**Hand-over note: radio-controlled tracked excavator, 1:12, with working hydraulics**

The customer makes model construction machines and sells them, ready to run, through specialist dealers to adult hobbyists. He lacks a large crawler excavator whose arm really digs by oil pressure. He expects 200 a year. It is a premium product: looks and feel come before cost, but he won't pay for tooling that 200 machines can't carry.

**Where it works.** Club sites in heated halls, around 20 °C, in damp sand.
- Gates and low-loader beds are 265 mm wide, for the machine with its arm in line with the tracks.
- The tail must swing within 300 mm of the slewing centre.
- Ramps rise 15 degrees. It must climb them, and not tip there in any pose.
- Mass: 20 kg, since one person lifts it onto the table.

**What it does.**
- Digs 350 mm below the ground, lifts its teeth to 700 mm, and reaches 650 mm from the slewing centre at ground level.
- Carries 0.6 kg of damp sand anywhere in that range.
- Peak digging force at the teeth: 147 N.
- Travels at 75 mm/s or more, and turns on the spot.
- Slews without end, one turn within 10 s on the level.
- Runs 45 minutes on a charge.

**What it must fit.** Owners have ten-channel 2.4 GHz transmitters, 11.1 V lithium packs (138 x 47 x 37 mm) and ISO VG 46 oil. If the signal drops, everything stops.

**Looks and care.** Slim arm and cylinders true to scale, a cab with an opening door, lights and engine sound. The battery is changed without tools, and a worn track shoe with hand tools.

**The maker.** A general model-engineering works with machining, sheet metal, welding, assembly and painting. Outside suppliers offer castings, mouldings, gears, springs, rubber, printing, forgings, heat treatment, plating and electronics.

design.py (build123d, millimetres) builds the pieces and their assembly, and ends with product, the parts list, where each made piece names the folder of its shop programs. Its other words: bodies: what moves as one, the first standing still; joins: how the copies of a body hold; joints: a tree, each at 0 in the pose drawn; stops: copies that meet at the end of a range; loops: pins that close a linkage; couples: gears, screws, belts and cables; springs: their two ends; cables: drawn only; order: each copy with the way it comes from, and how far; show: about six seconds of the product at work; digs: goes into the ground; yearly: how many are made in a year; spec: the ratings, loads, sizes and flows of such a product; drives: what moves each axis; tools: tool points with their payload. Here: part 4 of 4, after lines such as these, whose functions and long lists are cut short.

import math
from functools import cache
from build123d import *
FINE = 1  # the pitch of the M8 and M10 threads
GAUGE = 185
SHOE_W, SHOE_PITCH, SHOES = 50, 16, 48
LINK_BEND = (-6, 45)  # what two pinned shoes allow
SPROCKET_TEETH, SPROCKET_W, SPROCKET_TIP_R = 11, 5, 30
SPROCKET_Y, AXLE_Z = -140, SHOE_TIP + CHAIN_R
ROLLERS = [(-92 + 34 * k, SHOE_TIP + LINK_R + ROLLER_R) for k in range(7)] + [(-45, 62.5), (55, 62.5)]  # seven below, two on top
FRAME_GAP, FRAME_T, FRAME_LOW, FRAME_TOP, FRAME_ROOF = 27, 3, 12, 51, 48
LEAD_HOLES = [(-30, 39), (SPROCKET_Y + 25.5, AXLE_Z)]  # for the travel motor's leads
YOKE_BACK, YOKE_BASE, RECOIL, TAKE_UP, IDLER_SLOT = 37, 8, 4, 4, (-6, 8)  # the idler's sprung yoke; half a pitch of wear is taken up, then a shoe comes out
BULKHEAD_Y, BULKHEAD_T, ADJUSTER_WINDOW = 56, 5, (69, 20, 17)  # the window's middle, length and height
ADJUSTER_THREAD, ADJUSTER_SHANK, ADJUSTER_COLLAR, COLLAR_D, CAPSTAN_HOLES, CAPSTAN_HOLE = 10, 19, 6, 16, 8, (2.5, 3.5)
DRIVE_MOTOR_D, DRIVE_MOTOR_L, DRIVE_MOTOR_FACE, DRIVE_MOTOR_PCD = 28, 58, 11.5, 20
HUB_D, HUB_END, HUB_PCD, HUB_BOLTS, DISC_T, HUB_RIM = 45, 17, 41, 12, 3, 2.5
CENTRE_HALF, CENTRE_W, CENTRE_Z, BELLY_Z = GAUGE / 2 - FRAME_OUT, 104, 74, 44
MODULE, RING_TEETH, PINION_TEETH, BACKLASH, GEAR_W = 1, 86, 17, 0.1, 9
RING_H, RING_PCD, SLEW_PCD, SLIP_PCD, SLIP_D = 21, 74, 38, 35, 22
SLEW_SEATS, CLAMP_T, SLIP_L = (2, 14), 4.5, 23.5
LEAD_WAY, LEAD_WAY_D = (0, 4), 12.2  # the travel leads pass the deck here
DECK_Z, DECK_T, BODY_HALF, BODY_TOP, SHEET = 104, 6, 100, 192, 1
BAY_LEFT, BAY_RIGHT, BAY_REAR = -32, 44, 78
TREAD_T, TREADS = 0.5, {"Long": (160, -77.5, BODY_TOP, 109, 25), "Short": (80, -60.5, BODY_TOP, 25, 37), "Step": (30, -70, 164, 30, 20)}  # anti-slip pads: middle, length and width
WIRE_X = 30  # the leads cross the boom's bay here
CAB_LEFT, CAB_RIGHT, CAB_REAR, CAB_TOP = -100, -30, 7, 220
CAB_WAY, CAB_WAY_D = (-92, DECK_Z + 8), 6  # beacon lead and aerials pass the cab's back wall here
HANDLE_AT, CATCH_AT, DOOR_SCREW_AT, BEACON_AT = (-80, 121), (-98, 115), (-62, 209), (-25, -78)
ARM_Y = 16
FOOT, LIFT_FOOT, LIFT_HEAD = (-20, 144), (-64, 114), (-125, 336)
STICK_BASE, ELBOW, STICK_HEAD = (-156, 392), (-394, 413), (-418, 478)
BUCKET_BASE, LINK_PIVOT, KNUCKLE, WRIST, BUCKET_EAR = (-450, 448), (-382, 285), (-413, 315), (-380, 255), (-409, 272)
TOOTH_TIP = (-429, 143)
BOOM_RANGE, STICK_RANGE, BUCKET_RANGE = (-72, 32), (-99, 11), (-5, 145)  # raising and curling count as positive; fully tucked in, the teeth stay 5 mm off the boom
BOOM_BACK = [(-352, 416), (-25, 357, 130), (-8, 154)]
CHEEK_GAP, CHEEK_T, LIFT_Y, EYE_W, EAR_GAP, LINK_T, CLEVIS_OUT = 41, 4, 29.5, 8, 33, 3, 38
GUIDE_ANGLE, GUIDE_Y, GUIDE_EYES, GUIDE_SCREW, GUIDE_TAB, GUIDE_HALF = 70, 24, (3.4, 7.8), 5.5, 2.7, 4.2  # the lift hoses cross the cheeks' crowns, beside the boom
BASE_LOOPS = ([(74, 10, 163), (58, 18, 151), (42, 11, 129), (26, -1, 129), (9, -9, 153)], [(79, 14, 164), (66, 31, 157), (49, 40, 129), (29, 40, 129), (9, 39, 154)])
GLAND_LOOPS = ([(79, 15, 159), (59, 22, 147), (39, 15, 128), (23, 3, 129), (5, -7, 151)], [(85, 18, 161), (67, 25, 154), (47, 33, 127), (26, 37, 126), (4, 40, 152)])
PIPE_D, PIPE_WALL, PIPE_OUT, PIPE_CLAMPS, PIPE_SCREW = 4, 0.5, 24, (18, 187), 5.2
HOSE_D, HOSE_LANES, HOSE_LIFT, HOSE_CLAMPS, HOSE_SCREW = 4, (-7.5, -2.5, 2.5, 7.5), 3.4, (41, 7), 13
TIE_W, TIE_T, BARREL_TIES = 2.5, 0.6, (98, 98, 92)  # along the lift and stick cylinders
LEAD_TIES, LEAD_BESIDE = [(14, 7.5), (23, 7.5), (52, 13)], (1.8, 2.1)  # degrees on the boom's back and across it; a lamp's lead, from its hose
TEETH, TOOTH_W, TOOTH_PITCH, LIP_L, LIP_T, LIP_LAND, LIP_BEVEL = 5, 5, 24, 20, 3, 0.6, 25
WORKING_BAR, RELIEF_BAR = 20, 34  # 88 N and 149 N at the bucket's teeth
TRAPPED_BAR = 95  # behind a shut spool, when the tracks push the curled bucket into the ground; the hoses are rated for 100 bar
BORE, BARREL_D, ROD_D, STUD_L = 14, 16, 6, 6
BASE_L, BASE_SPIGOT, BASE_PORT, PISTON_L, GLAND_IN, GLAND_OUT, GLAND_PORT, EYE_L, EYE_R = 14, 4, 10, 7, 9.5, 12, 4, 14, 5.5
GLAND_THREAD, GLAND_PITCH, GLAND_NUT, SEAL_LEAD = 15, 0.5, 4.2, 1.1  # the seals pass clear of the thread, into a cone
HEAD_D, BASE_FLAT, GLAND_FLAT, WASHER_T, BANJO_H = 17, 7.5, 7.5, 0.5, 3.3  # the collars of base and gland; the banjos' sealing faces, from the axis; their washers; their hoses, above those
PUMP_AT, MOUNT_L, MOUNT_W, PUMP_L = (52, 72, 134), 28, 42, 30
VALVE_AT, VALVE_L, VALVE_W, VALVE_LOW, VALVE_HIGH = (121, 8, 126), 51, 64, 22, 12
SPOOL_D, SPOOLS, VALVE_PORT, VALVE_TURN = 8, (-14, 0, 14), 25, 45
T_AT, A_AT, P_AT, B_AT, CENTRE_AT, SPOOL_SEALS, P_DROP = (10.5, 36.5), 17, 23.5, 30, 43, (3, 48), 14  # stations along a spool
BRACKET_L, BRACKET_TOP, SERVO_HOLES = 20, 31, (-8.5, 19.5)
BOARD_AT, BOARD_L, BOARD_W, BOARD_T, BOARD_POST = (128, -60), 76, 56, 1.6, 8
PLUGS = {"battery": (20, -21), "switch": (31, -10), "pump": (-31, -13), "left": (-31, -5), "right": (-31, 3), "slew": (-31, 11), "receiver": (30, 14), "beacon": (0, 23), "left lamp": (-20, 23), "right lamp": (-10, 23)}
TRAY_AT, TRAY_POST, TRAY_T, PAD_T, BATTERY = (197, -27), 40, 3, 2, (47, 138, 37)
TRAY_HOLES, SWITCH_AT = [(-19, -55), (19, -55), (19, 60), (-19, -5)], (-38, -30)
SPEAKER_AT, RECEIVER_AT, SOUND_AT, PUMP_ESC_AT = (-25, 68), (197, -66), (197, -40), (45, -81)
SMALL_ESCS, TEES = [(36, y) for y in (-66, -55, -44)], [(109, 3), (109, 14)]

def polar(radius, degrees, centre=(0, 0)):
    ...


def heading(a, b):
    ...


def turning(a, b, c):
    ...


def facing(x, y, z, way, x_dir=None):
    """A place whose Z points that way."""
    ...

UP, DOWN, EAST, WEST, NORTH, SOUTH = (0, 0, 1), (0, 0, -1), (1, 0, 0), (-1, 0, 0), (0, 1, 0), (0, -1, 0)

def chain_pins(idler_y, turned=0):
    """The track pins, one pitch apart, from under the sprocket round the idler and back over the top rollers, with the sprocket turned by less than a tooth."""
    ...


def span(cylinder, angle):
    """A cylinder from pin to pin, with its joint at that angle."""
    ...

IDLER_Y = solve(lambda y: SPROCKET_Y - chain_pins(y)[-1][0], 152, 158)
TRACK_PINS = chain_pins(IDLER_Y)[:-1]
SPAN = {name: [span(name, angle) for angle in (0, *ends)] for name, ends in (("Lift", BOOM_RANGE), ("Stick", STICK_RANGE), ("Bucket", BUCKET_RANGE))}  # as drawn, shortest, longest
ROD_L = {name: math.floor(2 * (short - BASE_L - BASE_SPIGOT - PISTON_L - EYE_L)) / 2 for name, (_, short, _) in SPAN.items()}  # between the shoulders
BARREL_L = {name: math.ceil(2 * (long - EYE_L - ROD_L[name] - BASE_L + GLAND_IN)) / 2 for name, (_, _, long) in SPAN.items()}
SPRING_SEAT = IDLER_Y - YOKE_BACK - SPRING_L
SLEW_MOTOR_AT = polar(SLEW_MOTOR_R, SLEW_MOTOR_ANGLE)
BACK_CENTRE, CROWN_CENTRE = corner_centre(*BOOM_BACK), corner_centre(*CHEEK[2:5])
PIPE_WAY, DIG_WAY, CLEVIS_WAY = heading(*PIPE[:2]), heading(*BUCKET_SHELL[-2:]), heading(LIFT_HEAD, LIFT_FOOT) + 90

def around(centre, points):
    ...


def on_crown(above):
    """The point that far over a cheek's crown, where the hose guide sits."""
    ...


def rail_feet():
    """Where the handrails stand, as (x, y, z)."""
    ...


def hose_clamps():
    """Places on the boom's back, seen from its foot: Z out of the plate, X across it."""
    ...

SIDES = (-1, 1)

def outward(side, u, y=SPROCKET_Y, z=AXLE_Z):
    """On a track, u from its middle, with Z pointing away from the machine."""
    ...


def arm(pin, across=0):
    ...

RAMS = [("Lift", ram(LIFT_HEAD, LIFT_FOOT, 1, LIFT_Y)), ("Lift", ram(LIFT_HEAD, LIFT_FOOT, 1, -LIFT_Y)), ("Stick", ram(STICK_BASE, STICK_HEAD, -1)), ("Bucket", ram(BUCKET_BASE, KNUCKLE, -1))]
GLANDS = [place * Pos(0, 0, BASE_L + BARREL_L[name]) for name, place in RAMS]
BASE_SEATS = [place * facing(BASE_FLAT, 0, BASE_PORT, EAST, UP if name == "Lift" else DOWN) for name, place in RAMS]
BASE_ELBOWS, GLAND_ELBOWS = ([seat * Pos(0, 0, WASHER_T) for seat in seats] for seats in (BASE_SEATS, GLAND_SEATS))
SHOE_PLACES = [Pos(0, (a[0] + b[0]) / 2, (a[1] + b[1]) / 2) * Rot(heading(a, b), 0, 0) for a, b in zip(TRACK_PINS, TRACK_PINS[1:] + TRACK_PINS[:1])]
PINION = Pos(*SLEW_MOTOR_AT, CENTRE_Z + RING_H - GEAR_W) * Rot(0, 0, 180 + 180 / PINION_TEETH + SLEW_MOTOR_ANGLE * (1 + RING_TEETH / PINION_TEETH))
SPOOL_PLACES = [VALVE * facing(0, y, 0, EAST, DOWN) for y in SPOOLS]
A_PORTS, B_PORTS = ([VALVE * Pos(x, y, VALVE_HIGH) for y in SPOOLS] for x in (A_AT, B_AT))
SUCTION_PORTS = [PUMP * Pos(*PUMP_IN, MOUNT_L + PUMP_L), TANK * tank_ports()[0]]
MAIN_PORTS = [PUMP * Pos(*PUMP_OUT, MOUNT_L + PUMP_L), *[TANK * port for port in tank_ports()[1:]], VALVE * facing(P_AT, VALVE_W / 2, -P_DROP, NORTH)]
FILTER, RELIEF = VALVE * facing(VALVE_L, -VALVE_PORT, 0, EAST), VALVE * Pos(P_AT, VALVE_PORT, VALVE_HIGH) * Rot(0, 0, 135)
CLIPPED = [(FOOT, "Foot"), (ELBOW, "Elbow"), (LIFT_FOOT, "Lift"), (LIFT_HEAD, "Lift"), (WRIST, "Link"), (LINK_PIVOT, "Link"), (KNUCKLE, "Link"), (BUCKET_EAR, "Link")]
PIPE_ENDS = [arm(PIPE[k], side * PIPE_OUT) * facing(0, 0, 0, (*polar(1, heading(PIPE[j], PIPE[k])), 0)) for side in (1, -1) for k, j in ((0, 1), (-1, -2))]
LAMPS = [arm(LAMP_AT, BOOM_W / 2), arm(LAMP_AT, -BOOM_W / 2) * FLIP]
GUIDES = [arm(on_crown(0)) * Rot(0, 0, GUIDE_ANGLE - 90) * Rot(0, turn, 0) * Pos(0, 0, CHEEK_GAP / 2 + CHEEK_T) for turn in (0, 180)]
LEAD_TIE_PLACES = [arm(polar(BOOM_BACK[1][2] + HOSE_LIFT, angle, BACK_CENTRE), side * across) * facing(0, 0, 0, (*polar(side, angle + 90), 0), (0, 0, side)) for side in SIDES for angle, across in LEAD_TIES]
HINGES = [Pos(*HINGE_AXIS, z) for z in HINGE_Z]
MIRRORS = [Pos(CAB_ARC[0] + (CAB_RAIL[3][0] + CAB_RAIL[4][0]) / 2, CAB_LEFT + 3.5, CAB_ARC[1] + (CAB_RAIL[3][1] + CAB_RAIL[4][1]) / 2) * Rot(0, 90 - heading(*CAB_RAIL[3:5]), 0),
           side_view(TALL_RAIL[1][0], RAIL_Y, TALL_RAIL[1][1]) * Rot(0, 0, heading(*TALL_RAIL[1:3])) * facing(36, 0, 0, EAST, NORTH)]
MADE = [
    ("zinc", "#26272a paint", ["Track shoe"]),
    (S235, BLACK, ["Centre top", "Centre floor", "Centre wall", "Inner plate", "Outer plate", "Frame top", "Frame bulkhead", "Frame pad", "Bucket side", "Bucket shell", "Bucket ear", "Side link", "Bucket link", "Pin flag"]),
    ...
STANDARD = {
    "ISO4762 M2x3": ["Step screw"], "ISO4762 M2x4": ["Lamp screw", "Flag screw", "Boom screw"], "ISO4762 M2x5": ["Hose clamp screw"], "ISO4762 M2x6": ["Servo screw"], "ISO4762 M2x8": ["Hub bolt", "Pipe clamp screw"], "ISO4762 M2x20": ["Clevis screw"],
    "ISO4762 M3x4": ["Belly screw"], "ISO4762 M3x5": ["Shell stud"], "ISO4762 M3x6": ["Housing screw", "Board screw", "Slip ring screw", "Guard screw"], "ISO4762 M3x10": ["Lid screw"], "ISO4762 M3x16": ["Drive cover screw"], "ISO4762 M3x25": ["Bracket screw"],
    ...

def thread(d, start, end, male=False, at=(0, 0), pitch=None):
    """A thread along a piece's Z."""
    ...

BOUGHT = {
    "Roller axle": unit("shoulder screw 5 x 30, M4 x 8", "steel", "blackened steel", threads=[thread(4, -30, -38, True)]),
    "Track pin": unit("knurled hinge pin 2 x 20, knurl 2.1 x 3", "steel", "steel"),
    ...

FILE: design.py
PLANNED_THREADS = {
    **{f"{name} barrel": [thread(GLAND_THREAD, length, length - GLAND_NUT, pitch=GLAND_PITCH)] for name, length in BARREL_L.items()},
    **{f"{name} rod": [thread(4, -STUD_L, -1.2, True), thread(4, length + STUD_L, length + 1.2, True)] for name, length in ROD_L.items()},
    "Gland": [thread(GLAND_THREAD, -4, -1, True, pitch=GLAND_PITCH)],
    "Track adjuster": [thread(ADJUSTER_THREAD, -ADJUSTER_COLLAR - ADJUSTER_SHANK, -ADJUSTER_COLLAR - 1.5 * FINE, True, pitch=FINE)],
    "Frame bulkhead": [thread(ADJUSTER_THREAD, 0, BULKHEAD_T, pitch=FINE)],
    "Piston": [thread(4, 0, PISTON_L)],
    "Rod eye": [thread(4, EYE_L, EYE_L - 7)],
}


def n(name, *numbers):
    """Copies by their numbers."""
    return [f"{name}-{k}" for k in numbers]


def every(name, count, first=1):
    return n(name, *range(first, first + count))


def one(*names):
    return [f"{name}-1" for name in names]


def joined(how, a, b):
    """Each copy of a to its partner in b, or to the only one there."""
    return [[p, b[k % len(b)], how] for k, p in enumerate(a)]


def xyz(pin, across=0):
    return [pin[0], ARM_Y - across, pin[1]]


def z_of(place, sign=1):
    return [round(sign * v, 6) for v in Plane(place).z_dir]


def put(copies, way=UP, travel=30):
    return {"put": copies, "from": list(way), "travel": travel}


def each_way(names, places, travel=15, sign=1):
    """One step for each direction that those copies come from."""
    ways = {}
    for name, place in zip(names, places):
        ways.setdefault(tuple(z_of(place, sign)), []).append(name)
    return [put(copies, way, travel) for way, copies in ways.items()]


def group(name, steps, way, travel):
    return [{"group": name, "steps": steps}, put([f"@{name}"], way, travel)]


def hinge(name, on, moves, at, axis, **more):
    return {"name": name, "type": "hinge", "on": on, "moves": moves, "at": list(at), "axis": list(axis), **more}


TRACKS = [("left", 1, -1), ("right", 2, 1)]  # name, number of the copy, side
RAM_NAMES = ["left lift", "right lift", "stick", "bucket"]
BARRELS, ROD_COPIES = [*every("Lift barrel", 2), "Stick barrel-1", "Bucket barrel-1"], [*every("Lift rod", 2), "Stick rod-1", "Bucket rod-1"]
RAM_PINS = [(LIFT_HEAD, "boom", LIFT_FOOT, "upper", LIFT_Y), (LIFT_HEAD, "boom", LIFT_FOOT, "upper", -LIFT_Y), (STICK_BASE, "boom", STICK_HEAD, "stick", 0), (BUCKET_BASE, "stick", KNUCKLE, "side links", 0)]
VALVES = ["stick valve", "boom valve", "bucket valve"]
WHEELS, LAMP_COPIES, BARREL_TIE_COPIES = len(ROLLERS), one("Work lamp", "Right work lamp"), every("Barrel tie", len(BARREL_TIES))
TREAD_COPIES = one(*[f"{name} tread" for name in TREADS])


def pin_of(k, j):
    """The pin that shoe j of chain k carries; the last one closes the chain, and screws out again."""
    return f"Master pin-{k}" if j == SHOES else f"Track pin-{(SHOES - 1) * (k - 1) + j}"


def chain_steps(k, side):
    """The chain is pinned shoe by shoe on the bench, over an anvil. With the adjuster screwed back it is wound round the wheels, closed on the sprocket, and tensioned until the tension screw lifts by TAKE_UP."""
    shoes, out = every("Track shoe", SHOES, SHOES * (k - 1) + 1), (side, 0, 0)
    steps = [{"put": shoes[-1:]}]
    for j, (shoe, place) in enumerate(zip(shoes[:-1], SHOE_PLACES), 1):
        steps += [put([shoe], z_of(place, -1), 14), put([pin_of(k, j)], out, 40)]
    steps[-2]["aside"] = {shoes[-1]: [0, 0, -30]}  # the chain's ends are still apart
    return [{"group": f"chain {k}", "steps": steps}, {"put": [f"@chain {k}"], "in_place": "wound"}, put([pin_of(k, SHOES)], out, 40)]


def under_steps():
    steps = [{"put": one("Centre floor")}, put(every("Centre wall", 2)), put(one("Centre top"))]
    for _, k, side in TRACKS:
        out = (side, 0, 0)
        steps += group(f"frame {k}", [{"put": n("Inner plate", k)}, put(n("Frame top", k), out), put(n("Frame bulkhead", k), out), put(n("Outer plate", k), out), put(n("Frame pad", k), out)], out, 20)
    for _, k, side in TRACKS:
        out, inward, first = (side, 0, 0), (-side, 0, 0), WHEELS * (k - 1) + 1
        rings = [n("Sprocket bearing inner ring", j) + n("Sprocket bearing outer ring", j) for j in (k, k + 2)]
        steps += [
            {"put": n("Grommet", 2 * k - 1), "path": [[side * 8, 0, 0], [0, 0, -45]]}, put(n("Grommet", 2 * k), out, 40),
            *group(f"tensioner {k}", [{"put": n("Track adjuster", k)}, put(n("Idler spring", k), NORTH, 45), put(n("Idler yoke", k), NORTH, 10), put(n("Tension screw", k), SOUTH, 80)], NORTH, 130), put(n("Idler", k), NORTH, 50), put(n("Idler axle", k), out, 35),
            put(every("Roller", WHEELS - 2, first), DOWN), put(every("Roller", 2, first + WHEELS - 2)), put(every("Roller nut", 2, first + WHEELS - 2), UP, 15),
            put(every("Roller axle", WHEELS, first), out, 42), put(every("Roller nut", WHEELS - 2, first), inward, 8),
            put(every("Step", 2, 2 * k - 1), out), put(every("Step screw", 4, 4 * k - 3), out),
            put(n("Drive housing", k), inward, 35), put(every("Housing screw", 4, 4 * k - 3), inward, 10), put(n("Travel motor", k) + n("Travel motor shaft", k), inward, 45),
            put(rings[0], out), put(n("Sprocket spacer", k), out), put(n("Sprocket", k), out), put(rings[1], out), put(n("Bearing retainer", k), out), put(every("Travel motor screw", 4, 4 * k - 3), out),
            put(n("Drive disc", k), out), put(n("Hub cap", k), out), put(every("Hub bolt", HUB_BOLTS, HUB_BOLTS * (k - 1) + 1), out),
        ]
    for _, k, side in TRACKS:
        steps += [put(n("Drive cover", k), (-side, 0, 0), 34), put(every("Drive cover screw", 2, 2 * k - 1), (-side, 0, 0), 40)]
    rings = [n("Slew bearing inner ring", k) + n("Slew bearing outer ring", k) for k in (1, 2)]
    steps += group("slew ring", [{"put": one("Slew ring")}, put(rings[0], DOWN), put(one("Slew spacer")), put(rings[1]), put(one("Slew hub")), put(every("Deck dowel", 2)), put(one("Slew clamp"), DOWN), put(every("Slew clamp screw", 3), DOWN),
                                 put(one("Slip ring", "Slip ring rotor"), DOWN), put(every("Slip ring screw", 3), DOWN)], UP, 30)
    steps += [put(every("Ring bolt", 6), DOWN, 40), put(one("Belly cover"), DOWN, 10), put(every("Belly screw", 4), DOWN, 10)]
    return steps + [step for _, k, side in TRACKS for step in chain_steps(k, side)]


def valve_steps():
    steps = [{"put": one("Valve block")}, put(n("Gallery plug", 1, 2) + n("Centre plug", 1), SOUTH), put(n("Gallery plug", 3), EAST), put(n("Centre plug", 2), NORTH), put(every("Load check", 3), DOWN), put(every("Check plug", 3), DOWN)]
    past = [VALVE_L - SPOOL_SEALS[1] + 0.7, 0, 0]
    for k in (1, 2, 3):
        # The spool is pushed 3.7 too far to take its rear seal, and drawn back; the front seal is then still 1 short of the first gallery, so neither passes a port.
        steps += group(f"spool {k}", [{"put": n("Spool", k)}, put(n("Spool seal", k), WEST)], WEST, 60)
        steps += [{**put(n("Spool seal", k + 3), EAST, 15), "aside": {f"Spool-{k}": past, f"Spool seal-{k}": past}}]
    steps += [put(every("Spool clip", 6), UP, 10), put(one("Servo bracket"), WEST), put(every("Bracket screw", 2), WEST, 30)]
    for k in (1, 2, 3):
        steps += group(f"servo {k}", [{"put": n("Servo", k) + n("Servo spline", k)}, put(n("Spool coupling", k), EAST)], WEST, 30)
    return steps + [put(every("Servo screw", 6), WEST), put(every("Work fitting", 6)), put(one("Return filter"), EAST), put(n("Main fitting", 4), NORTH), put(one("Relief valve")), put(every("Hose tee", 2))]


def deck_steps():
    pump = [{"put": one("Pump mount")}, put(one("Pump motor stator", "Pump motor rotor"), WEST), put(every("Pump motor screw", 4), EAST, 35), put(one("Pump coupling"), EAST), put(one("Pump", "Pump shaft"), EAST),
            put(every("Pump screw", 2), EAST, 40), put(every("Pump set screw", 2), UP, 25), put(one("Main fitting", "Suction fitting"), EAST)]
    tank = [{"put": one("Tank")}, put(one("Tank seal")), put(one("Tank lid")), put(every("Lid screw", 4) + one("Filler plug")), put(n("Main fitting", 2), SOUTH), put(n("Main fitting", 3) + n("Suction fitting", 2), WEST)]
    return [
        {"put": one("Deck")}, put(every("Cheek", 2)), put(every("Cylinder lug", 2)), *each_way(every("Hose guide", 2), GUIDES), *each_way(every("Guide screw", 2), GUIDES),
        put(one("Slew motor", "Slew motor shaft")), put(every("Slew motor screw", 4), DOWN), put(one("Slew pinion"), DOWN), put(one("Pinion set screw"), z_of(PINION * Rot(0, 90, 0)), 10),
        put(one("Slew guard"), DOWN), put(every("Guard screw", 3), DOWN), put(one("Deck grommet")), put(every("Shell stud", 4)),
        put(one("Weight base")), put(one("Counterweight")), put(every("Weight bolt", 3), DOWN, 50),
        *group("pump", pump, UP, 30), put(every("Pump mount screw", 2), DOWN), *group("tank", tank, UP, 30), put(every("Tank screw", 4), DOWN), *group("valves", valve_steps(), UP, 30), put(every("Valve block screw", 2), DOWN),
        put(every("Board post", 4) + every("Tray post", 4)), put(one("Power board")), put(every("Board screw", 4)),
        put(one("Pump controller", "Receiver", "Sound module", "Speaker") + every("Motor controller", 3)),
        put(one("Battery tray")), put(every("Tray screw", 4)), put(one("Main switch")), put(one("Battery pad")), put(one("Battery")), {"put": one("Battery strap"), "in_place": "wound"},
    ]


def ram_steps(k):
    """Cylinder k, built and tested on the bench."""
    out, back = z_of(RAMS[k - 1][1]), z_of(RAMS[k - 1][1], -1)
    gland = [{"put": n("Gland", k)}, put(n("Rod seal", k), out, 10), put(n("Gland seal", k), back, 10)]
    inside = [{"put": [ROD_COPIES[k - 1]]}, put(n("Piston", k), back, 10), put(n("Piston seal", k), back, 10)]
    return [{"put": [BARRELS[k - 1]]}, put(n("Cylinder base", k), back, 10), *group(f"rod {k}", inside, out, 150), *group(f"gland {k}", gland, out, 150), put(n("Rod eye", k), out, 10),
            *[put(n(name, k, k + 4), z_of(BASE_SEATS[k - 1]), 10) for name in ("Port washer", "Cylinder elbow")]]


def arm_steps():
    left, right = SOUTH, NORTH
    boom = [{"put": n("Boom side", 2)}, put(one("Boom back", "Boom belly", "Foot boss", "Lift boss"), left), put(n("Boom side", 1), left), put(n("Nose plate", 1) + n("Lift clevis", 1), left), put(n("Nose plate", 2) + n("Lift clevis", 2), right),
            put(n("Main bush", 1) + n("Clevis screw", 1, 2) + n("Boom screw", 1), left), put(n("Main bush", 2) + n("Clevis screw", 3, 4) + n("Boom screw", 2), right), put(one("Boom tread"))]
    stick = [{"put": n("Stick side", 2)}, put(one("Stick back", "Stick belly", "Elbow boss") + every("Wrist boss", 2), left), put(n("Stick side", 1), left),
             put(n("Main bush", 3) + n("Wrist bush", 1, 3), left), put(n("Main bush", 4) + n("Wrist bush", 2, 4), right)]
    dig = polar(1, DIG_WAY)
    bucket = [{"put": one("Bucket shell")}, put(n("Bucket side", 1), left), put(n("Bucket side", 2), right), put(one("Bucket lip"), (dig[0], 0, dig[1])), put(every("Tooth", TEETH), (dig[0], 0, dig[1])), put(every("Bucket ear", 2))]

    def pinned(pin, k):
        return [put([pin], left, 85), put(n("Pin clip", k, k + len(CLIPPED)), UP, 8)]

    def flagged(pin, k):
        return [*group(f"flag {k}", [{"put": [pin]}, put(n("Pin flag", k), left, 10)], left, 45), put(n("Flag screw", k), left, 10)]

    def cylinder(k, way):
        return group(f"cylinder {k}", ram_steps(k), way, 30)

    steps = [*group("boom", boom, UP, 70), *pinned("Foot pin-1", 1)]
    for k in (1, 2):
        steps += [{"group": f"cylinder {k}", "steps": ram_steps(k)}, {"put": [f"@cylinder {k}"], "turn": {"at": xyz(LIFT_HEAD), "axis": list(NORTH), "angle": 12}, "from": [-0.1, 0, -1], "travel": 14}]
    steps += [
        *pinned("Lift pin-1", 3), *pinned("Lift pin-2", 4), *group("stick", stick, WEST, 60), *pinned("Elbow pin-1", 2), *group("bucket", bucket, DOWN, 40), *pinned("Link pin-1", 5),
        *cylinder(3, UP), put(every("Boom spacer", 2) + n("Stick spacer", 1, 2), UP, 20), *flagged("Boom flag pin-1", 1), *flagged("Stick flag pin-1", 2),
        put(one("Bucket link"), (-0.7, 0, 0.7), 20), *pinned("Link pin-4", 8), put(n("Side link", 1), left), put(n("Side link", 2), right), *pinned("Link pin-2", 6),
        *cylinder(4, WEST), put(n("Stick spacer", 3, 4), WEST, 20), *flagged("Stick flag pin-2", 3), *pinned("Link pin-3", 7),
    ]
    for k, way in ((1, left), (2, right)):
        pipe = [{"put": n("Boom pipe", k)}, put(n("Pipe union", 2 * k), z_of(PIPE_ENDS[1]), 10), put(n("Pipe union", 2 * k - 1), z_of(PIPE_ENDS[0]), 10), put(every("Pipe clamp", 2, 2 * k - 1), way, 10)]
        lamp = [{"put": [LAMP_COPIES[k - 1]]}, put(n("Work lamp LED", k), WEST, 15)]
        steps += [*group(f"pipe {k}", pipe, way, 20), put(every("Pipe clamp screw", 2, 2 * k - 1), way), *group(f"lamp {k}", lamp, way, 20), put(n("Lamp screw", k), way)]
    for k, place in enumerate(hose_clamps(), 1):
        steps += [put(n("Hose clamp", k), z_of(arm(FOOT) * place), 10), put(every("Hose clamp screw", 2, 2 * k - 1), z_of(arm(FOOT) * place), 10)]
    return steps + [{"put": ties, "in_place": "tied"} for ties in (BARREL_TIE_COPIES, every("Lead tie", len(LEAD_TIE_PLACES)))]


def cover_steps():
    feet = len(rail_feet())
    rails = [[{"put": [name]}, put(every("Rail nut", 2, 2 * k + 1), DOWN, 10)] for k, name in enumerate(every("Low rail", 3) + one("Tall rail", "Left rail"))]
    rails[3][1:1] = [put(one("Rail bar"), EAST, 10)]
    shell = [{"put": one("Body shell")}, put(one("Left step", "Right steps"), WEST), put(one("Left bay wall"), NORTH, 10), put(one("Right bay wall"), SOUTH, 10), put(one("Bay bulkhead"), DOWN, 90), put(every("Shell lug", 4), DOWN), put(every("Shell magnet", 4), DOWN),
             put(every("Round cap", 2)), put(every("Cap nut", 2), DOWN), *[step for k, rail in enumerate(rails) for step in group(f"rail {k + 1}", rail, UP, 15)],
             {"put": every("Rail nut", feet - 2, feet + 1), "path": [[0, 0, -10], [0, -8, 0], [0, 0, -85]]}, put(every("Rail nut", 2, 2 * feet - 1), DOWN, 95), put(n("Mirror", 2), z_of(MIRRORS[1] * Rot(0, 90, 0)), 5),
             put(one("Exhaust") + TREAD_COPIES)]
    door = [{"put": one("Door")}, put(one("Door glass"), NORTH), put(one("Door handle", "Window rim", "Door screw"), SOUTH), put(one("Door nut"), NORTH)]

    def inward(name, first):
        return {"put": one(name), "path": [list(first), [0, 0, -130]]}

    cab_group = [
        {"put": one("Cab right")}, put(one("Cab roof"), SOUTH), put(one("Cab front"), WEST), put(one("Cab left"), SOUTH), put(every("Cover lug", 3), DOWN), put(one("Cab rail"), WEST), put(one("Cab grommet"), WEST, 5),
        inward("Windscreen", (22, 0, 0)), inward("Rear glass", (-5, 0, 0)), inward("Side glass", (0, 15, 0)), inward("Right glass", (0, -20, 0)),
        put(one("Door magnet"), SOUTH), *group("door", door, SOUTH, 20), *[put(n("Hinge fixed leaf", k) + n("Hinge moving leaf", k), SOUTH) for k in (1, 2)], put(every("Hinge screw", 4), SOUTH), put(every("Hinge nut", 4), NORTH, 5),
        put(one("Beacon base")), put(one("Beacon LED")), put(one("Beacon lens")), put(n("Mirror", 1), z_of(MIRRORS[0] * Rot(0, 90, 0)), 2),
    ]
    return [*group("shell", shell, UP, 100), put(one("Seat")), put(one("Driver"), (-0.3, 0, 1)), *group("cab", cab_group, UP, 100), put(every("Cover screw", 3), DOWN, 12),
            *group("hood", [{"put": one("Hood")}, put(every("Hood foot", 4), DOWN), put(every("Hood magnet", 4), DOWN)], UP, 20)]


def copies_in(steps):
    return [copy for step in steps for copy in (copies_in(step["steps"]) if "group" in step else step["put"]) if not copy.startswith("@")]


def chain_bends(teeth):
    """The bend at each pin, by its number, with the sprocket turned by so many teeth."""
    whole, part = divmod(teeth, 1)
    first, *_, last = chain_pins(IDLER_Y, 360 * part / SPROCKET_TEETH)
    places = chain_pins(IDLER_Y + (last[0] - first[0]) / 2, 360 * part / SPROCKET_TEETH)  # the idler takes up the chain's chordal action
    pins = [places[(j - int(whole)) % SHOES] for j in range(SHOES)]
    return {j + 1: turning(pins[j - 1], pins[j], pins[j + 1]) for j in range(SHOES - 1)}


TRAVEL = [k / 4 for k in range(5)]  # in teeth of the sprocket
BENDS = [chain_bends(teeth) for teeth in TRAVEL]
BENDING = [j for j in BENDS[0] if any(abs(bends[j] - BENDS[0][j]) > 0.001 for bends in BENDS)]
RUNS = [range(a, b) for a, b in zip(BENDING, [*BENDING[1:], SHOES])] + [[SHOES]]
MOVING = {
    **{f"{side} sprocket": n("Sprocket", k) + n("Drive disc", k) + n("Hub cap", k) + n("Travel motor shaft", k) + n("Sprocket bearing outer ring", k, k + 2) + every("Hub bolt", HUB_BOLTS, HUB_BOLTS * (k - 1) + 1) for side, k, _ in TRACKS},
    **{f"{side} shoes {run[0]}": [copy for j in run for copy in (f"Track shoe-{SHOES * (k - 1) + j}", pin_of(k, j))] for side, k, _ in TRACKS for run in RUNS},
    **{f"{side} yoke": n("Idler yoke", k) + n("Idler axle", k) + n("Tension screw", k) for side, k, _ in TRACKS},
    **{f"{side} idler": n("Idler", k) for side, k, _ in TRACKS},
    **{f"roller {k}": n("Roller", k) for k in range(1, 2 * WHEELS + 1)},
    "pinion": one("Slew pinion", "Slew motor shaft", "Pinion set screw"),
    "pump rotor": one("Pump motor rotor", "Pump coupling", "Pump shaft") + every("Pump set screw", 2),
    **{f"{name} spool": [f"{piece}-{k}" for piece in ("Spool", "Spool coupling", "Servo spline")] + n("Spool seal", k, k + 3) + n("Spool clip", k, k + 3) for k, name in enumerate(VALVES, 1)},
    "door": one("Door", "Door glass", "Door handle", "Window rim", "Door screw", "Door nut") + every("Hinge moving leaf", 2) + n("Hinge screw", 3, 4) + n("Hinge nut", 3, 4),
    "stick": every("Stick side", 2) + one("Stick belly", "Stick back", "Elbow boss") + every("Wrist boss", 2) + every("Wrist bush", 4) + n("Main bush", 3, 4) + every("Stick flag pin", 2) + n("Pin flag", 2, 3) + n("Flag screw", 2, 3) + every("Stick spacer", 4),
    "side links": every("Side link", 2) + n("Link pin", 2, 3) + n("Pin clip", 6, 7, 14, 15),
    "bucket link": one("Bucket link"),
    "bucket": every("Bucket side", 2) + one("Bucket shell", "Bucket lip") + every("Tooth", TEETH) + every("Bucket ear", 2) + n("Link pin", 1, 4) + n("Pin clip", 5, 8, 13, 16),
    **{f"{name} barrel": [BARRELS[k - 1], *[f"{piece}-{k}" for piece in ("Cylinder base", "Gland", "Gland seal", "Rod seal")], *n("Port washer", k, k + 4), *n("Cylinder elbow", k, k + 4), *BARREL_TIE_COPIES[k - 1:k]] for k, name in enumerate(RAM_NAMES, 1)},
    **{f"{name} rod": [ROD_COPIES[k - 1], *[f"{piece}-{k}" for piece in ("Piston", "Piston seal", "Rod eye")]] for k, name in enumerate(RAM_NAMES, 1)},
}
ON_CHEEKS = one("Foot pin", "Lift pin") + n("Pin clip", 1, 3, 9, 11)
TAKEN = {copy for copies in MOVING.values() for copy in copies}
BODIES = {
    "base": one("Centre top"),
    "upper": [copy for copy in copies_in(deck_steps() + cover_steps()) if copy not in TAKEN] + ON_CHEEKS + one("Slew hub", "Slew spacer", "Slew clamp", "Slip ring") + every("Slew bearing inner ring", 2) + every("Slew clamp screw", 3) + every("Slip ring screw", 3) + every("Deck bolt", 6) + every("Deck dowel", 2),
    "boom": [copy for copy in copies_in(arm_steps()) if copy not in TAKEN and copy not in ON_CHEEKS],
    **MOVING,
}

JOINS = [
    # TIG-welded frames, boxes and covers; the seams at the pivots are dressed flush
    *joined("weld", every("Centre wall", 2), one("Centre top")), *joined("weld", every("Centre wall", 2), one("Centre floor")),
    *[join for piece in one("Centre top", "Centre floor") + every("Centre wall", 2) for join in joined("weld", every("Inner plate", 2), [piece])],
    *[join for plate in ("Inner plate", "Outer plate") for piece in ("Frame top", "Frame bulkhead") for join in joined("weld", every(piece, 2), every(plate, 2))], *joined("weld", every("Frame pad", 2), every("Outer plate", 2)),
    *joined("weld", every("Cheek", 2) + every("Cylinder lug", 2), one("Deck")),
    *joined("weld", one("Left step", "Right steps", "Left bay wall", "Right bay wall", "Bay bulkhead") + every("Shell lug", 4), one("Body shell")), *joined("weld", one("Left step", "Right steps"), one("Left bay wall", "Right bay wall")),
    *joined("weld", one("Rail bar"), one("Tall rail")), *joined("weld", one("Cab roof", "Cab front") + n("Cover lug", 1, 2), one("Cab left")), *joined("weld", one("Cab roof", "Cab front") + n("Cover lug", 3), one("Cab right")), *joined("weld", one("Cab rail"), one("Cab front")),
    *[join for piece in one("Boom back", "Boom belly", "Foot boss", "Lift boss") for join in joined("weld", every("Boom side", 2), [piece])], *joined("weld", every("Nose plate", 2) + every("Lift clevis", 2), every("Boom side", 2)),
    *[join for piece in one("Stick back", "Stick belly", "Elbow boss") + every("Wrist boss", 2) for join in joined("weld", every("Stick side", 2), [piece])],
    *joined("weld", every("Bucket side", 2) + every("Bucket ear", 2) + one("Bucket lip"), one("Bucket shell")), *joined("weld", every("Bucket side", 2) + every("Tooth", TEETH), one("Bucket lip")),
    # Soldered with tin-silver, which leaves the honed bores round and the pins hard
    *joined("solder", every("Cylinder base", 4), BARRELS), *joined("solder", one("Boom flag pin") + every("Stick flag pin", 2), every("Pin flag", 3)), *joined("solder", every("Pipe union", 4), n("Boom pipe", 1, 1, 2, 2)),
    # Pressed
    *[[pin_of(k, j), f"Track shoe-{SHOES * (k - 1) + j}", "press"] for k in (1, 2) for j in range(1, SHOES)], *joined("press", every("Idler axle", 2), every("Idler yoke", 2)), *joined("press", every("Deck dowel", 2), one("Slew hub")),
    *joined("press", every("Main bush", 4), n("Foot boss", 1, 1) + n("Elbow boss", 1, 1)), *joined("press", every("Wrist bush", 4), n("Wrist boss", 1, 1, 2, 2)),
    # Anaerobic compound: it also locks every screw and seals the plugs and fittings in the oil ways, which are not listed one by one
    *joined("glue", every("Sprocket bearing outer ring", 4), every("Sprocket", 2)), *joined("glue", every("Slew bearing outer ring", 2), one("Slew ring")),
    *joined("glue", every("Piston", 4) + every("Rod eye", 4), ROD_COPIES), *joined("glue", every("Tension screw", 2), every("Idler yoke", 2)), *joined("glue", every("Load check", 3), one("Valve block")),
    *[[pin_of(k, j), f"Track shoe-{SHOES * (k - 1) + j - 1}", "linked"] for k in (1, 2) for run in RUNS for j in run[1:]],
    # Glued, or on foam tape
    *joined("glue", one("Pump controller", "Receiver", "Sound module", "Speaker", "Seat") + every("Motor controller", 3), one("Deck")), *joined("glue", every("Hose tee", 2), one("Servo bracket")), *joined("glue", one("Driver", "Battery pad"), one("Seat", "Battery tray")),
    *joined("glue", every("Grommet", 4), n("Inner plate", 1, 1, 2, 2)), *joined("glue", one("Deck grommet", "Cab grommet"), one("Deck", "Cab roof")), *joined("glue", every("Shell magnet", 4), every("Shell lug", 4)),
    *joined("glue", one("Windscreen", "Side glass", "Right glass", "Rear glass", "Door glass", "Door handle", "Door magnet"), one("Cab front", "Cab left", "Cab right", "Cab roof", "Door", "Door", "Cab left")),
    *joined("glue", one("Beacon base", "Beacon LED", "Beacon lens", "Exhaust"), one("Cab roof", "Beacon base", "Beacon base", "Body shell")), *joined("glue", every("Mirror", 2), one("Cab rail", "Tall rail")),
    *joined("glue", every("Work lamp LED", 2), LAMP_COPIES), *joined("glue", every("Pipe clamp", 4), n("Boom pipe", 1, 1, 2, 2)), *joined("glue", every("Hood foot", 4), one("Hood")), *joined("glue", every("Hood magnet", 4), every("Hood foot", 4)),
    *joined("glue", TREAD_COPIES + one("Boom tread", "Window rim"), one("Body shell", "Body shell", "Left step", "Boom back", "Door")),
    # Held without tools
    *joined("magnet", every("Shell magnet", 4), one("Deck")), *joined("magnet", every("Hood magnet", 4), one("Body shell")), *joined("snap", one("Main switch"), one("Battery tray")), *joined("tie", one("Battery strap"), one("Battery")), *joined("tie", one("Battery strap"), one("Battery tray")),
    *joined("tie", BARREL_TIE_COPIES, BARRELS),
]


def push(bar):
    return round(bar / 10 * math.pi * BORE**2 / 4)

def stroke(name):
    """How far a rod goes in and out from where it is drawn, until its piston meets the base or the gland."""
    back = SPAN[name][0] - EYE_L - ROD_L[name] - PISTON_L - BASE_L - BASE_SPIGOT
    return [-round(back, 2), round(BARREL_L[name] - GLAND_IN - BASE_SPIGOT - PISTON_L - back, 2)]


def arm_at(boom=None, stick=None, bucket=None):
    """The cylinders' travel that puts the arm at those angles."""
    angles = (boom, boom, stick, bucket)
    return {f"{name} cylinder": round(span(kind, angle) - span(kind, 0), 1) for name, (kind, _), angle in zip(RAM_NAMES, RAMS, angles) if angle is not None}


def chain_joints(name, side):
    """Each run of shoes is pinned to the one before."""
    places, bodies = [outward(side, 0, *pin).position for pin in TRACK_PINS], [f"{name} shoes {run[0]}" for run in RUNS]
    links = [hinge(f"{name} link {j}", bodies[k - 1], bodies[k], places[j - 1], EAST, range=[round(end - BENDS[0][j], 1) for end in LINK_BEND], limp=True) for k, j in enumerate(BENDING)]
    return [hinge(f"{name} mesh", f"{name} sprocket", bodies[-1], places[0], EAST, range=[-1, 60], limp=True), *links]


def tracks_at(step):
    """Both sprockets at that step of their travel, and the chains run on with them."""
    angles = {"track": 360 * TRAVEL[step] / SPROCKET_TEETH, "mesh": 0, **{f"link {j}": BENDS[step][j] - BENDS[0][j] for j in BENDING}}
    return {f"{name} {joint}": round(angle, 4) for name, _, _ in TRACKS for joint, angle in angles.items()}


JOINTS = [
    *[hinge(f"{name} track", "base", f"{name} sprocket", outward(side, 0).position, WEST) for name, _, side in TRACKS],
    *[joint for name, _, side in TRACKS for joint in chain_joints(name, side)],
    *[{"name": f"{name} recoil", "type": "slide", "on": "base", "moves": f"{name} yoke", "at": list(outward(side, 0, IDLER_Y).position), "axis": list(NORTH), "range": [-RECOIL, 0]} for name, _, side in TRACKS],
    *[hinge(f"{name} idler", f"{name} yoke", f"{name} idler", outward(side, 0, IDLER_Y).position, WEST) for name, _, side in TRACKS],
    *[hinge(f"roller {k}", "base", f"roller {k}", place.position, WEST) for k, place in enumerate([outward(side, 0, y, z) for side in SIDES for y, z in ROLLERS], 1)],
    hinge("slew", "base", "upper", (0, 0, CENTRE_Z + RING_H / 2), UP),
    hinge("slew pinion", "upper", "pinion", (*SLEW_MOTOR_AT, DECK_Z), UP),
    hinge("pump", "upper", "pump rotor", PUMP_AT, EAST),
    *[hinge(name, "upper", f"{name} spool", (place * Pos(0, 0, P_AT)).position, WEST, range=[-VALVE_TURN, VALVE_TURN]) for name, place in zip(VALVES, SPOOL_PLACES)],
    hinge("door", "upper", "door", HINGES[0].position, UP, range=[0, 110], holds_by=one("Door magnet", "Door")),
    # Oil moves these three, the shut spools hold them, and the cylinders' strokes end their travel.
    hinge("boom", "upper", "boom", xyz(FOOT), NORTH, range=list(BOOM_RANGE)),
    hinge("stick", "boom", "stick", xyz(ELBOW), SOUTH, range=list(STICK_RANGE)),
    hinge("bucket", "stick", "bucket", xyz(WRIST), SOUTH, range=list(BUCKET_RANGE)),
    hinge("side links", "stick", "side links", xyz(LINK_PIVOT), SOUTH),
    hinge("bucket link", "side links", "bucket link", xyz(KNUCKLE), SOUTH),
    *[hinge(f"{name} barrel", on, f"{name} barrel", xyz(pin, across), SOUTH) for name, (pin, on, _, _, across) in zip(RAM_NAMES, RAM_PINS)],
    *[{"name": f"{name} cylinder", "type": "slide", "on": f"{name} barrel", "moves": f"{name} rod", "at": list(gland.position), "axis": z_of(gland), "range": stroke(kind)} for name, (kind, _), gland in zip(RAM_NAMES, RAMS, GLANDS)],
]


def at(body, place, forward=0, sign=1):
    """A station of a cable: so far along a place's Z, running that way (or back, with sign -1)."""
    return body, (place * Pos(0, 0, forward)).position, z_of(place, sign)


def cable(d, finish, *stations):
    """Each station is a body, a point and, where it matters, the way the cable runs there."""
    points, through = [Vector(station[1]) for station in stations], []
    for k, station in enumerate(stations):
        way = Vector(station[2]) if len(station) > 2 else sum(((b - a).normalized() for a, b in zip(points[max(k - 1, 0):k + 1], points[max(k, 1):k + 2])), Vector())
        through.append([station[0], [round(v, 2) for v in points[k]], [round(v, 3) for v in way.normalized()]])
    return {"d": d, "finish": finish, "through": through}


def upper(*points):
    return [("upper", p[:3], *p[3:]) for p in points]


def in_plane(degrees):
    """A direction in the arm's side view."""
    x, z = polar(1, degrees)
    return x, 0, z


def on_back(angle, across, above=HOSE_LIFT):
    """A station over the curve of the boom's back, running up the boom."""
    return "boom", xyz(polar(BOOM_BACK[1][2] + above, angle, BACK_CENTRE), across), in_plane(angle + 90)


def into_the_boom(across, above=HOSE_LIFT):
    """From a slack loop in the bay to the lowest clamp."""
    foot = (arm(FOOT) * hose_clamps()[-1] * Pos(across, 0, above)).position
    return [*upper((54, foot.Y, 135, (-0.5, 0, -0.9)), (26, foot.Y, 118, WEST), (3, foot.Y, 141, UP)), ("boom", foot, in_plane(heading(BOOM_BACK[2], BOOM_BACK[1])))]


def up_the_boom(across, tied=()):
    """A hose through the three clamps, and through the ties on its side."""
    stations = sorted([*[(angle, abs(across)) for angle in HOSE_CLAMPS], *tied])
    return [*into_the_boom(across), *[on_back(angle, math.copysign(out, across)) for angle, out in stations]]


def beside_hose(side):
    """A lamp's lead: over the clamps, and tied to the outer hose between them."""
    over = (HOSE_LANES[-1] + LEAD_BESIDE[0], 7.9)
    stations = sorted([*[(angle, *over) for angle in HOSE_CLAMPS], *[(angle, out + LEAD_BESIDE[0], HOSE_LIFT + LEAD_BESIDE[1]) for angle, out in LEAD_TIES]])
    return [*into_the_boom(side * over[0], over[1]), *[on_back(angle, side * out, above) for angle, out, above in stations]]


def from_valve(k, port, y):
    """From an outer spool's A or B port over the servo bracket and down through the bulkhead's window."""
    lane = VALVE_AT[1] + SPOOLS[k] * (1 if port == "A" else 1.35)
    return [at("upper", (A_PORTS if port == "A" else B_PORTS)[k], 10), *upper((123, lane, 162, WEST), (102, lane, 160, (-1, 0, -0.2)), (BAY_REAR - 2, (lane + 2 * y) / 3, 150))]


def to_elbow(k, elbows):
    return at(f"{RAM_NAMES[k]} barrel", elbows[k] * facing(0, 0, BANJO_H, EAST), 9, -1)


def beside_ram(k, out, along, across=0, sign=1):
    """A station that far from a cylinder's axis, on the side of its ports."""
    return at(f"{RAM_NAMES[k]} barrel", RAMS[k][1] * Pos(out, across), along, sign)


def hoses():
    """Nylon pressure hose, 4 x 2.5 and 5 x 3; the suction hose, 8 x 6, loses 0.05 bar in cold oil."""
    rubber, lanes, tied = "black rubber", [ARM_Y - across for across in HOSE_LANES], (BARREL_D + HOSE_D) / 2
    main = [
        cable(8, rubber, at("upper", SUCTION_PORTS[1], 10), at("upper", SUCTION_PORTS[0], 10, -1)),  # suction
        cable(5, rubber, at("upper", MAIN_PORTS[0], 10), *upper((139, 67, 126, (0.4, -0.15, -0.9))), at("upper", MAIN_PORTS[3], 10, -1)),  # pressure
        cable(5, rubber, at("upper", FILTER, 29), *upper((217, 0, 126, NORTH), (208, 26, 126, (-0.4, 0.9, 0))), at("upper", MAIN_PORTS[1], 10, -1)),  # return
        cable(5, rubber, at("upper", RELIEF * facing(0, 0, 20, EAST), 14), *upper((124, 61, 156, NORTH)), at("upper", MAIN_PORTS[2], 10, -1)),  # relief
    ]
    stick = [
        cable(HOSE_D, rubber, *from_valve(0, "A", lanes[1]), *up_the_boom(HOSE_LANES[1]), to_elbow(2, BASE_ELBOWS)),
        cable(HOSE_D, rubber, *from_valve(0, "B", lanes[2]), *up_the_boom(HOSE_LANES[2]), beside_ram(2, 18.5, BASE_PORT), beside_ram(2, tied, BARREL_TIES[2]), to_elbow(2, GLAND_ELBOWS)),
    ]
    bucket = []
    for j, (port, lane, side) in enumerate((("A", 3, 1), ("B", 0, -1))):
        bucket.append(cable(HOSE_D, rubber, *from_valve(2, port, lanes[lane]), *up_the_boom(HOSE_LANES[lane], LEAD_TIES), on_back(65, side * PIPE_OUT), at("boom", PIPE_ENDS[2 * j], 7, -1)))
    bucket += [
        cable(HOSE_D, rubber, at("boom", PIPE_ENDS[1], 7), ("stick", xyz((-446, 460), PIPE_OUT), WEST), ("stick", xyz((-467, 425), 16), in_plane(-80)), to_elbow(3, GLAND_ELBOWS)),
        cable(HOSE_D, rubber, at("boom", PIPE_ENDS[3], 7), ("stick", xyz((-446, 484), -PIPE_OUT), (-1, -0.3, 0.2)), ("stick", xyz((-466, 470), -4), (0, -0.4, -1)), to_elbow(3, BASE_ELBOWS)),
    ]
    lift, level = [], VALVE_AT[2] + BRACKET_TOP + 3
    # The lift hoses pass on both sides of the boom, and slide in guides close to its foot pin; their loops hang in the bay, and are still slack when it is fully lowered.
    for (x, y), port, elbows, eye, loops in zip(TEES, (A_PORTS[1], B_PORTS[1]), (BASE_ELBOWS, GLAND_ELBOWS), GUIDE_EYES[::-1], (BASE_LOOPS, GLAND_LOOPS)):
        lift.append(cable(HOSE_D, rubber, at("upper", port, 10), *upper((port.position.X - 11, (port.position.Y + 2 * y) / 3, level, (-1, (y - port.position.Y) / 16, 0)), (x + 8, y, level, WEST))))
        for k, (side, loop) in enumerate(zip((1, -1), loops)):
            past_gland = [beside_ram(k, 18.5, BASE_L + BARREL_L["Lift"] + GLAND_PORT, sign=-1), beside_ram(k, tied, BARREL_TIES[k], sign=-1)] if elbows is BASE_ELBOWS else []
            guide = [("upper", xyz(polar(back, GUIDE_ANGLE - 90, on_crown(eye)), side * GUIDE_Y), in_plane(GUIDE_ANGLE + 90)) for back in (GUIDE_HALF, 0)]
            lift.append(cable(HOSE_D, rubber, *upper((x - 8, y - 2.6 * side, level, WEST), *loop), *guide, *past_gland, to_elbow(k, elbows)))
    return main + stick + bucket + lift


def plug_at(name, way=UP, pin=0):
    """Where a lead leaves its plug on the power board; pin: a single core's place along the plug."""
    x, y = around(BOARD_AT, [PLUGS[name]])[0]
    return "upper", (x + pin, y, DECK_Z + BOARD_POST + BOARD_T), way


def leads():
    red, black, low = "red rubber", "black rubber", DECK_Z + 2
    cores, into_cab = ((red, 1), (black, -1)), [(100, -72.5, 139, WEST), (22, -72.5, 128, WEST), (14, -84, 119, (-0.2, -1, -0.6)), (CAB_REAR - SHEET, *CAB_WAY, WEST), (0, CAB_WAY[0], 119, UP)]
    (ex, ey), (rx, ry), (sx, sy) = PUMP_ESC_AT, RECEIVER_AT, SOUND_AT
    slip, tray, switch = CENTRE_Z + SLEW_SEATS[0] - CLAMP_T, DECK_Z + TRAY_POST, around(TRAY_AT, [SWITCH_AT])[0]
    wires = [
        *[cable(4.5, colour, *upper((TRAY_AT[0] - BATTERY[0] / 2, -81, tray + 20 + 2.4 * core, WEST)), plug_at("battery", DOWN, -3.6 * core)) for colour, core in cores],
        cable(1.5, red, *upper((*switch, tray + TRAY_T - 17, DOWN)), plug_at("switch", DOWN)),
        *[cable(3.5, colour, plug_at("pump", pin=2.5 * core), *upper((ex + 27.5, ey, 125.5 + 2 * core, WEST))) for colour, core in cores],
        *[cable(3, colour, plug_at(name, pin=2.5 * core), *upper((83, y, 128 + 2.2 * core, WEST), (x + 17, y, 120 + 1.7 * core, WEST))) for name, (x, y) in zip(("left", "right", "slew"), SMALL_ESCS) for colour, core in cores],
        cable(1.5, black, plug_at("receiver"), *upper((168, ry, 125, EAST), (rx - 15, ry, 115, EAST))),
        cable(1.5, black, *upper((rx, ry + 13, 110, NORTH), (sx, sy - 9, 110, NORTH))),
        *[cable(1.2, black, *upper((x, y, low + 1, EAST), (110, ry - 6 + 2 * k, low, EAST), (rx - 15, ry - 6 + 2 * k, low + 1, EAST))) for k, (x, y) in enumerate([(ex + 27.5, ey)] + [(x + 17, y) for x, y in SMALL_ESCS])],
        *[cable(1.2, black, *upper((VALVE_AT[0] - BRACKET_L - 18, VALVE_AT[1] + y, VALVE_AT[2] - 6, DOWN), (85 + k, VALVE_AT[1] + y - 9, low, SOUTH), (86 + k, -38, low, SOUTH), (110, ry + 6 + 2 * k, low, EAST), (rx - 15, ry + 6 + 2 * k, low + 1, EAST))) for k, y in enumerate(SPOOLS)],
        *[cable(3.5, black, *upper((ex - 27.5, ey, z, WEST), (9.5, -70, z, NORTH), (10, -50, z, (0.1, 1, 0)), (WIRE_X - 9, -32, z, (0.6, 1, 0)), (WIRE_X + 1, -8, z, NORTH), (WIRE_X + 1, 30, z, NORTH), (40, 47, z, (0.5, 1, 0)), (46, y, end, (0.2, 1, 0.4)))) for z, y, end in ((low, 68, 110), (low + 3.6, 61, 112), (low + 7.2, 56, 115.5))],
        cable(2.5, black, *upper((WIRE_X + 4, SMALL_ESCS[2][1] + 4, 110, NORTH), (WIRE_X + 4, -30, 110, NORTH), (35, -23, 122, UP), (35, -23, 165, UP), (39, -21, 178, (0.7, 0.5, 0.5)))),
        # The speaker's leads are taped to the deck along the bay's wall, clear of the pump motor's bell
        *[cable(1.2, colour, *upper((sx - 15, sy, z, WEST), (130, -42, z, WEST), (60, -37, z, WEST), (WIRE_X + 3, -28, z, NORTH), (WIRE_X + 3.3, 40, z, NORTH), (WIRE_X - 5, BAY_RIGHT + 4, z, WEST), (-12, BAY_RIGHT + 4, z, WEST), (SPEAKER_AT[0], SPEAKER_AT[1] - 9, z + 4, NORTH))) for colour, core in cores for z in [low + 1 + 1.2 * core]],
        cable(1.2, red, plug_at("beacon"), *upper((118, -60, 136, (-0.6, -0.8, 0.2)), *into_cab, (0, CAB_WAY[0], 205, UP), (-8, -86, 213, WEST), (*BEACON_AT, CAB_TOP, UP))),
        # The aerials' last 31 mm are taped to the cab's glazing: one upright at the side, one level at the back.
        *[cable(1.1, "grey rubber", *upper((rx - 15, ry - 8 + rise, 116, WEST), (166, -73, 130 + rise), *[(x, y, z + rise, way) for x, y, z, way in into_cab], *whip))
          for rise, whip in ((1.2, [(-5, -97.4, 160, UP), (-5, -97.4, 191, UP)]), (-1.2, [(4.4, -92, 164, UP), (4.4, -80, 178, NORTH), (4.4, -49, 178, NORTH)]))],
    ]
    for k, ((x, y), (_, number, side)) in enumerate(zip(SMALL_ESCS, TRACKS)):
        (y0, z0), (y1, z1), wall = *LEAD_HOLES, side * (CENTRE_HALF + FRAME_T / 2)
        wires += [
            cable(2.5, black, *upper((x - 17, y, 113, WEST), (9.5 + 2.6 * k, y + 11, 117, NORTH), (WIRE_X - 7 + 2.6 * k, -32, 116.5, (0.6, 1, 0)), (WIRE_X - 5 + 2.6 * k, -8, 115, NORTH), (12, 2 + 2.6 * k, 112, WEST), (1.5 * side, LEAD_WAY[1], DECK_Z - 2, DOWN), (1.5 * side, LEAD_WAY[1], slip + SLIP_L, DOWN))),
            cable(2.5, black, ("base", (1.5 * side, 0, slip - 11.5), DOWN), ("base", (12 * side, -3, 52), (side, -0.3, 0)), ("base", (48 * side, -24, 53), (side, -0.4, -0.2)), ("base", (wall, y0, z0), (side, 0, 0)), ("base", (wall + 11 * side, y0 - 11, z0), SOUTH),
                  ("base", (wall + 10 * side, y1 + 10, z1), SOUTH), ("base", (wall, y1, z1), (-side, 0, 0)), ("base", (wall - 14 * side, y1 - 1, z1), (-side, -0.2, 0)), ("base", (wall - 26 * side, SPROCKET_Y + DRIVE_MOTOR_D / 2, z1), SOUTH)),
        ]
    for side, lamp, name in zip((1, -1), LAMPS, ("left lamp", "right lamp")):
        wires.append(cable(1.5, red, plug_at(name), *upper((95, -25, 150), (70, 6, 148, WEST)), *beside_hose(side), on_back(64, side * 27, 5), ("boom", xyz((-135, 358), side * 25)), at("boom", lamp * facing(-12, 0, 6.5, WEST))))
    return wires


# Supply rails
#   11.1 V, 25 A fuse: battery > 2 x 4 mm2 > power board, whose MOSFET the main switch turns on and off; switching off cuts every drive. Every core up to a controller is silicone wire that bears the fuse's current
#     pump motor: 40 A controller on 2 x 2.5 mm2, 7 A at working pressure and 11 A at the relief valve's; 3 x 2.5 mm2 across the bay
#     travel motors: a controller each on 2 x 1.5 mm2, limited to 4 A; three-core leads through the slip ring, two circuits a core, and the centre frame
#     slew motor: controller on 2 x 1.5 mm2, limited to 3 A
#   5 V, 3 A: the power board's step-down converter > receiver > three valve servos, the four controllers' signal leads, sound module and speaker
#     work lamps (20 mA each) and beacon (15 mA): switched on the power board by the receiver's light channel
# Oil, ISO VG 46: tank > pump > valve block (relief valve, open centre) > filter > tank; each spool is fed through a load check, and feeds both ends of its cylinders
CABLES = hoses() + leads()
product = {
    "name": "Radio-controlled hydraulic crawler excavator, 1:12",
    "yearly": 200,
    "pieces": {
        **{name: {"folder": name.lower().replace(" ", "_"), "material": material, "finish": finish, **({"threads": PLANNED_THREADS[name]} if name in PLANNED_THREADS else {})} for material, finish, names in MADE for name in names},
        **{name: {"bought": size, **({"material": "rubber NBR"} if "ORING" in size else {})} for size, names in STANDARD.items() for name in names},
        **BOUGHT,
    },
    "bodies": BODIES,
    "joins": JOINS,
    "joints": JOINTS,
    "loops": [
        *[{"between": [f"{name} shoes {run[0]}" for run in RUNS[-2:]], "at": list(outward(side, 0, *TRACK_PINS[-1]).position), "axis": list(EAST)} for name, _, side in TRACKS],
        {"between": ["bucket link", "bucket"], "at": xyz(BUCKET_EAR), "axis": list(SOUTH)},
        *[{"between": [f"{name} rod", body], "at": xyz(pin, across), "axis": list(SOUTH)} for name, (_, _, pin, body, across) in zip(RAM_NAMES, RAM_PINS)],
    ],
    "couples": [{"follows": "slew pinion", "drive": "slew", "ratio": RING_TEETH / PINION_TEETH, "between": one("Slew pinion", "Slew ring")}],
    "stops": [
        *[{"joint": f"{name} cylinder", "at": at, "between": n("Piston", k) + n(end, k)} for k, (name, (kind, _)) in enumerate(zip(RAM_NAMES, RAMS), 1) for at, end in zip(stroke(kind), ("Cylinder base", "Gland"))],
        *[{"joint": f"{name} recoil", "at": -RECOIL, "between": n("Idler yoke", k) + n("Track adjuster", k)} for name, k, _ in TRACKS],
        # The spring pushes the idler into the chain; the tension screw, TAKE_UP short of its seat, only keeps the spring caged when the chain is off. The adjuster takes up wear.
        *[{"joint": f"{name} recoil", "at": 0, "between": n("Idler", k) + n("Track shoe", SHOES * (k - 1) + SHOES // 2 - 2)} for name, k, _ in TRACKS],
        {"joint": "door", "at": 0, "between": one("Door", "Cab left")},
    ],
    "springs": [{"copy": f"Idler spring-{k}", "from": ["base", [side * GAUGE / 2, SPRING_SEAT, AXLE_Z]], "to": [f"{name} yoke", [side * GAUGE / 2, IDLER_Y - YOKE_BACK, AXLE_Z]]} for name, k, side in TRACKS],
    "drives": [
        *[{"joint": f"{name} track", "by": n("Travel motor", k) + n("Travel motor shaft", k), "rated": 2.5, "peak": 5, "speed": 180} for name, k, _ in TRACKS],
        {"joint": "slew", "by": one("Slew motor", "Slew motor shaft"), "rated": 4.5, "peak": 9, "speed": 50},
        {"joint": "pump", "by": one("Pump motor stator", "Pump motor rotor"), "rated": 0.3, "peak": 0.6, "speed": 36000},
        *[{"joint": name, "by": n("Servo", k) + n("Servo spline", k), "rated": 0.1, "peak": 0.3, "speed": 400} for k, name in enumerate(VALVES, 1)],
        # At working pressure the cylinders give up to 33 N m at the boom, 21 N m at the stick and 10.7 N m at the bucket. These are their pushes; they pull with 82% of it
        *[{"joint": f"{name} cylinder", "by": [BARRELS[k], ROD_COPIES[k]], "rated": push(WORKING_BAR), "peak": push(RELIEF_BAR), "speed": 30 if k < 2 else 60} for k, name in enumerate(RAM_NAMES)],
    ],
    "tools": [{"on": "Bucket shell-1", "at": xyz(TOOTH_TIP), "payload_kg": 0.6}],  # a heaped bucket of damp sand
    "digs": BODIES["bucket"],
    "cables": CABLES,
    "order": [*under_steps(), *group("upper body", deck_steps(), UP, 30), put(every("Deck bolt", 6), UP, 15), *arm_steps(), *cover_steps()],
    "show": [
        {"move": {**tracks_at(0), "pump": 1440, "boom valve": -VALVE_TURN, "stick valve": -VALVE_TURN, **arm_at(boom=-27, stick=-50)}, "seconds": 1.5},
        {"move": {"pump": 2880, "boom valve": 0, "stick valve": VALVE_TURN, "bucket valve": -VALVE_TURN, **arm_at(stick=-10, bucket=115)}, "seconds": 1.5},
        {"move": {"pump": 4320, "boom valve": VALVE_TURN, "stick valve": 0, "bucket valve": 0, **arm_at(boom=5), "slew": 90}, "seconds": 1.8},
        *[{"move": {**tracks_at(step), "boom valve": 0}, "seconds": 0.15, "steady": True} for step in range(1, len(TRAVEL))],
        {"move": {"pump": 5760, "stick valve": -VALVE_TURN, "bucket valve": VALVE_TURN, **arm_at(stick=-40, bucket=10)}, "seconds": 1},
    ],
    "spec": {
        "grams": 20000,
        "volts": 11.1,
        "run_hours": 0.75,
        "flows": [{"of": "oil", "bar": RELIEF_BAR, "in": list((MAIN_PORTS[3] * Pos(0, 0, 9)).position), "out": list((port * Pos(0, 0, 9)).position), "open": {name: VALVE_TURN}, "shut": {name: 0}, "bore": 1.2} for name, port in zip(VALVES, A_PORTS)],
        "loads": [{"in": barrel, "bar": TRAPPED_BAR} for barrel in BARRELS] + [{"on": "Tooth-3", "newtons": 147, "way": [-1, 0, 0], "at": xyz(TOOTH_TIP)}],
    },
}
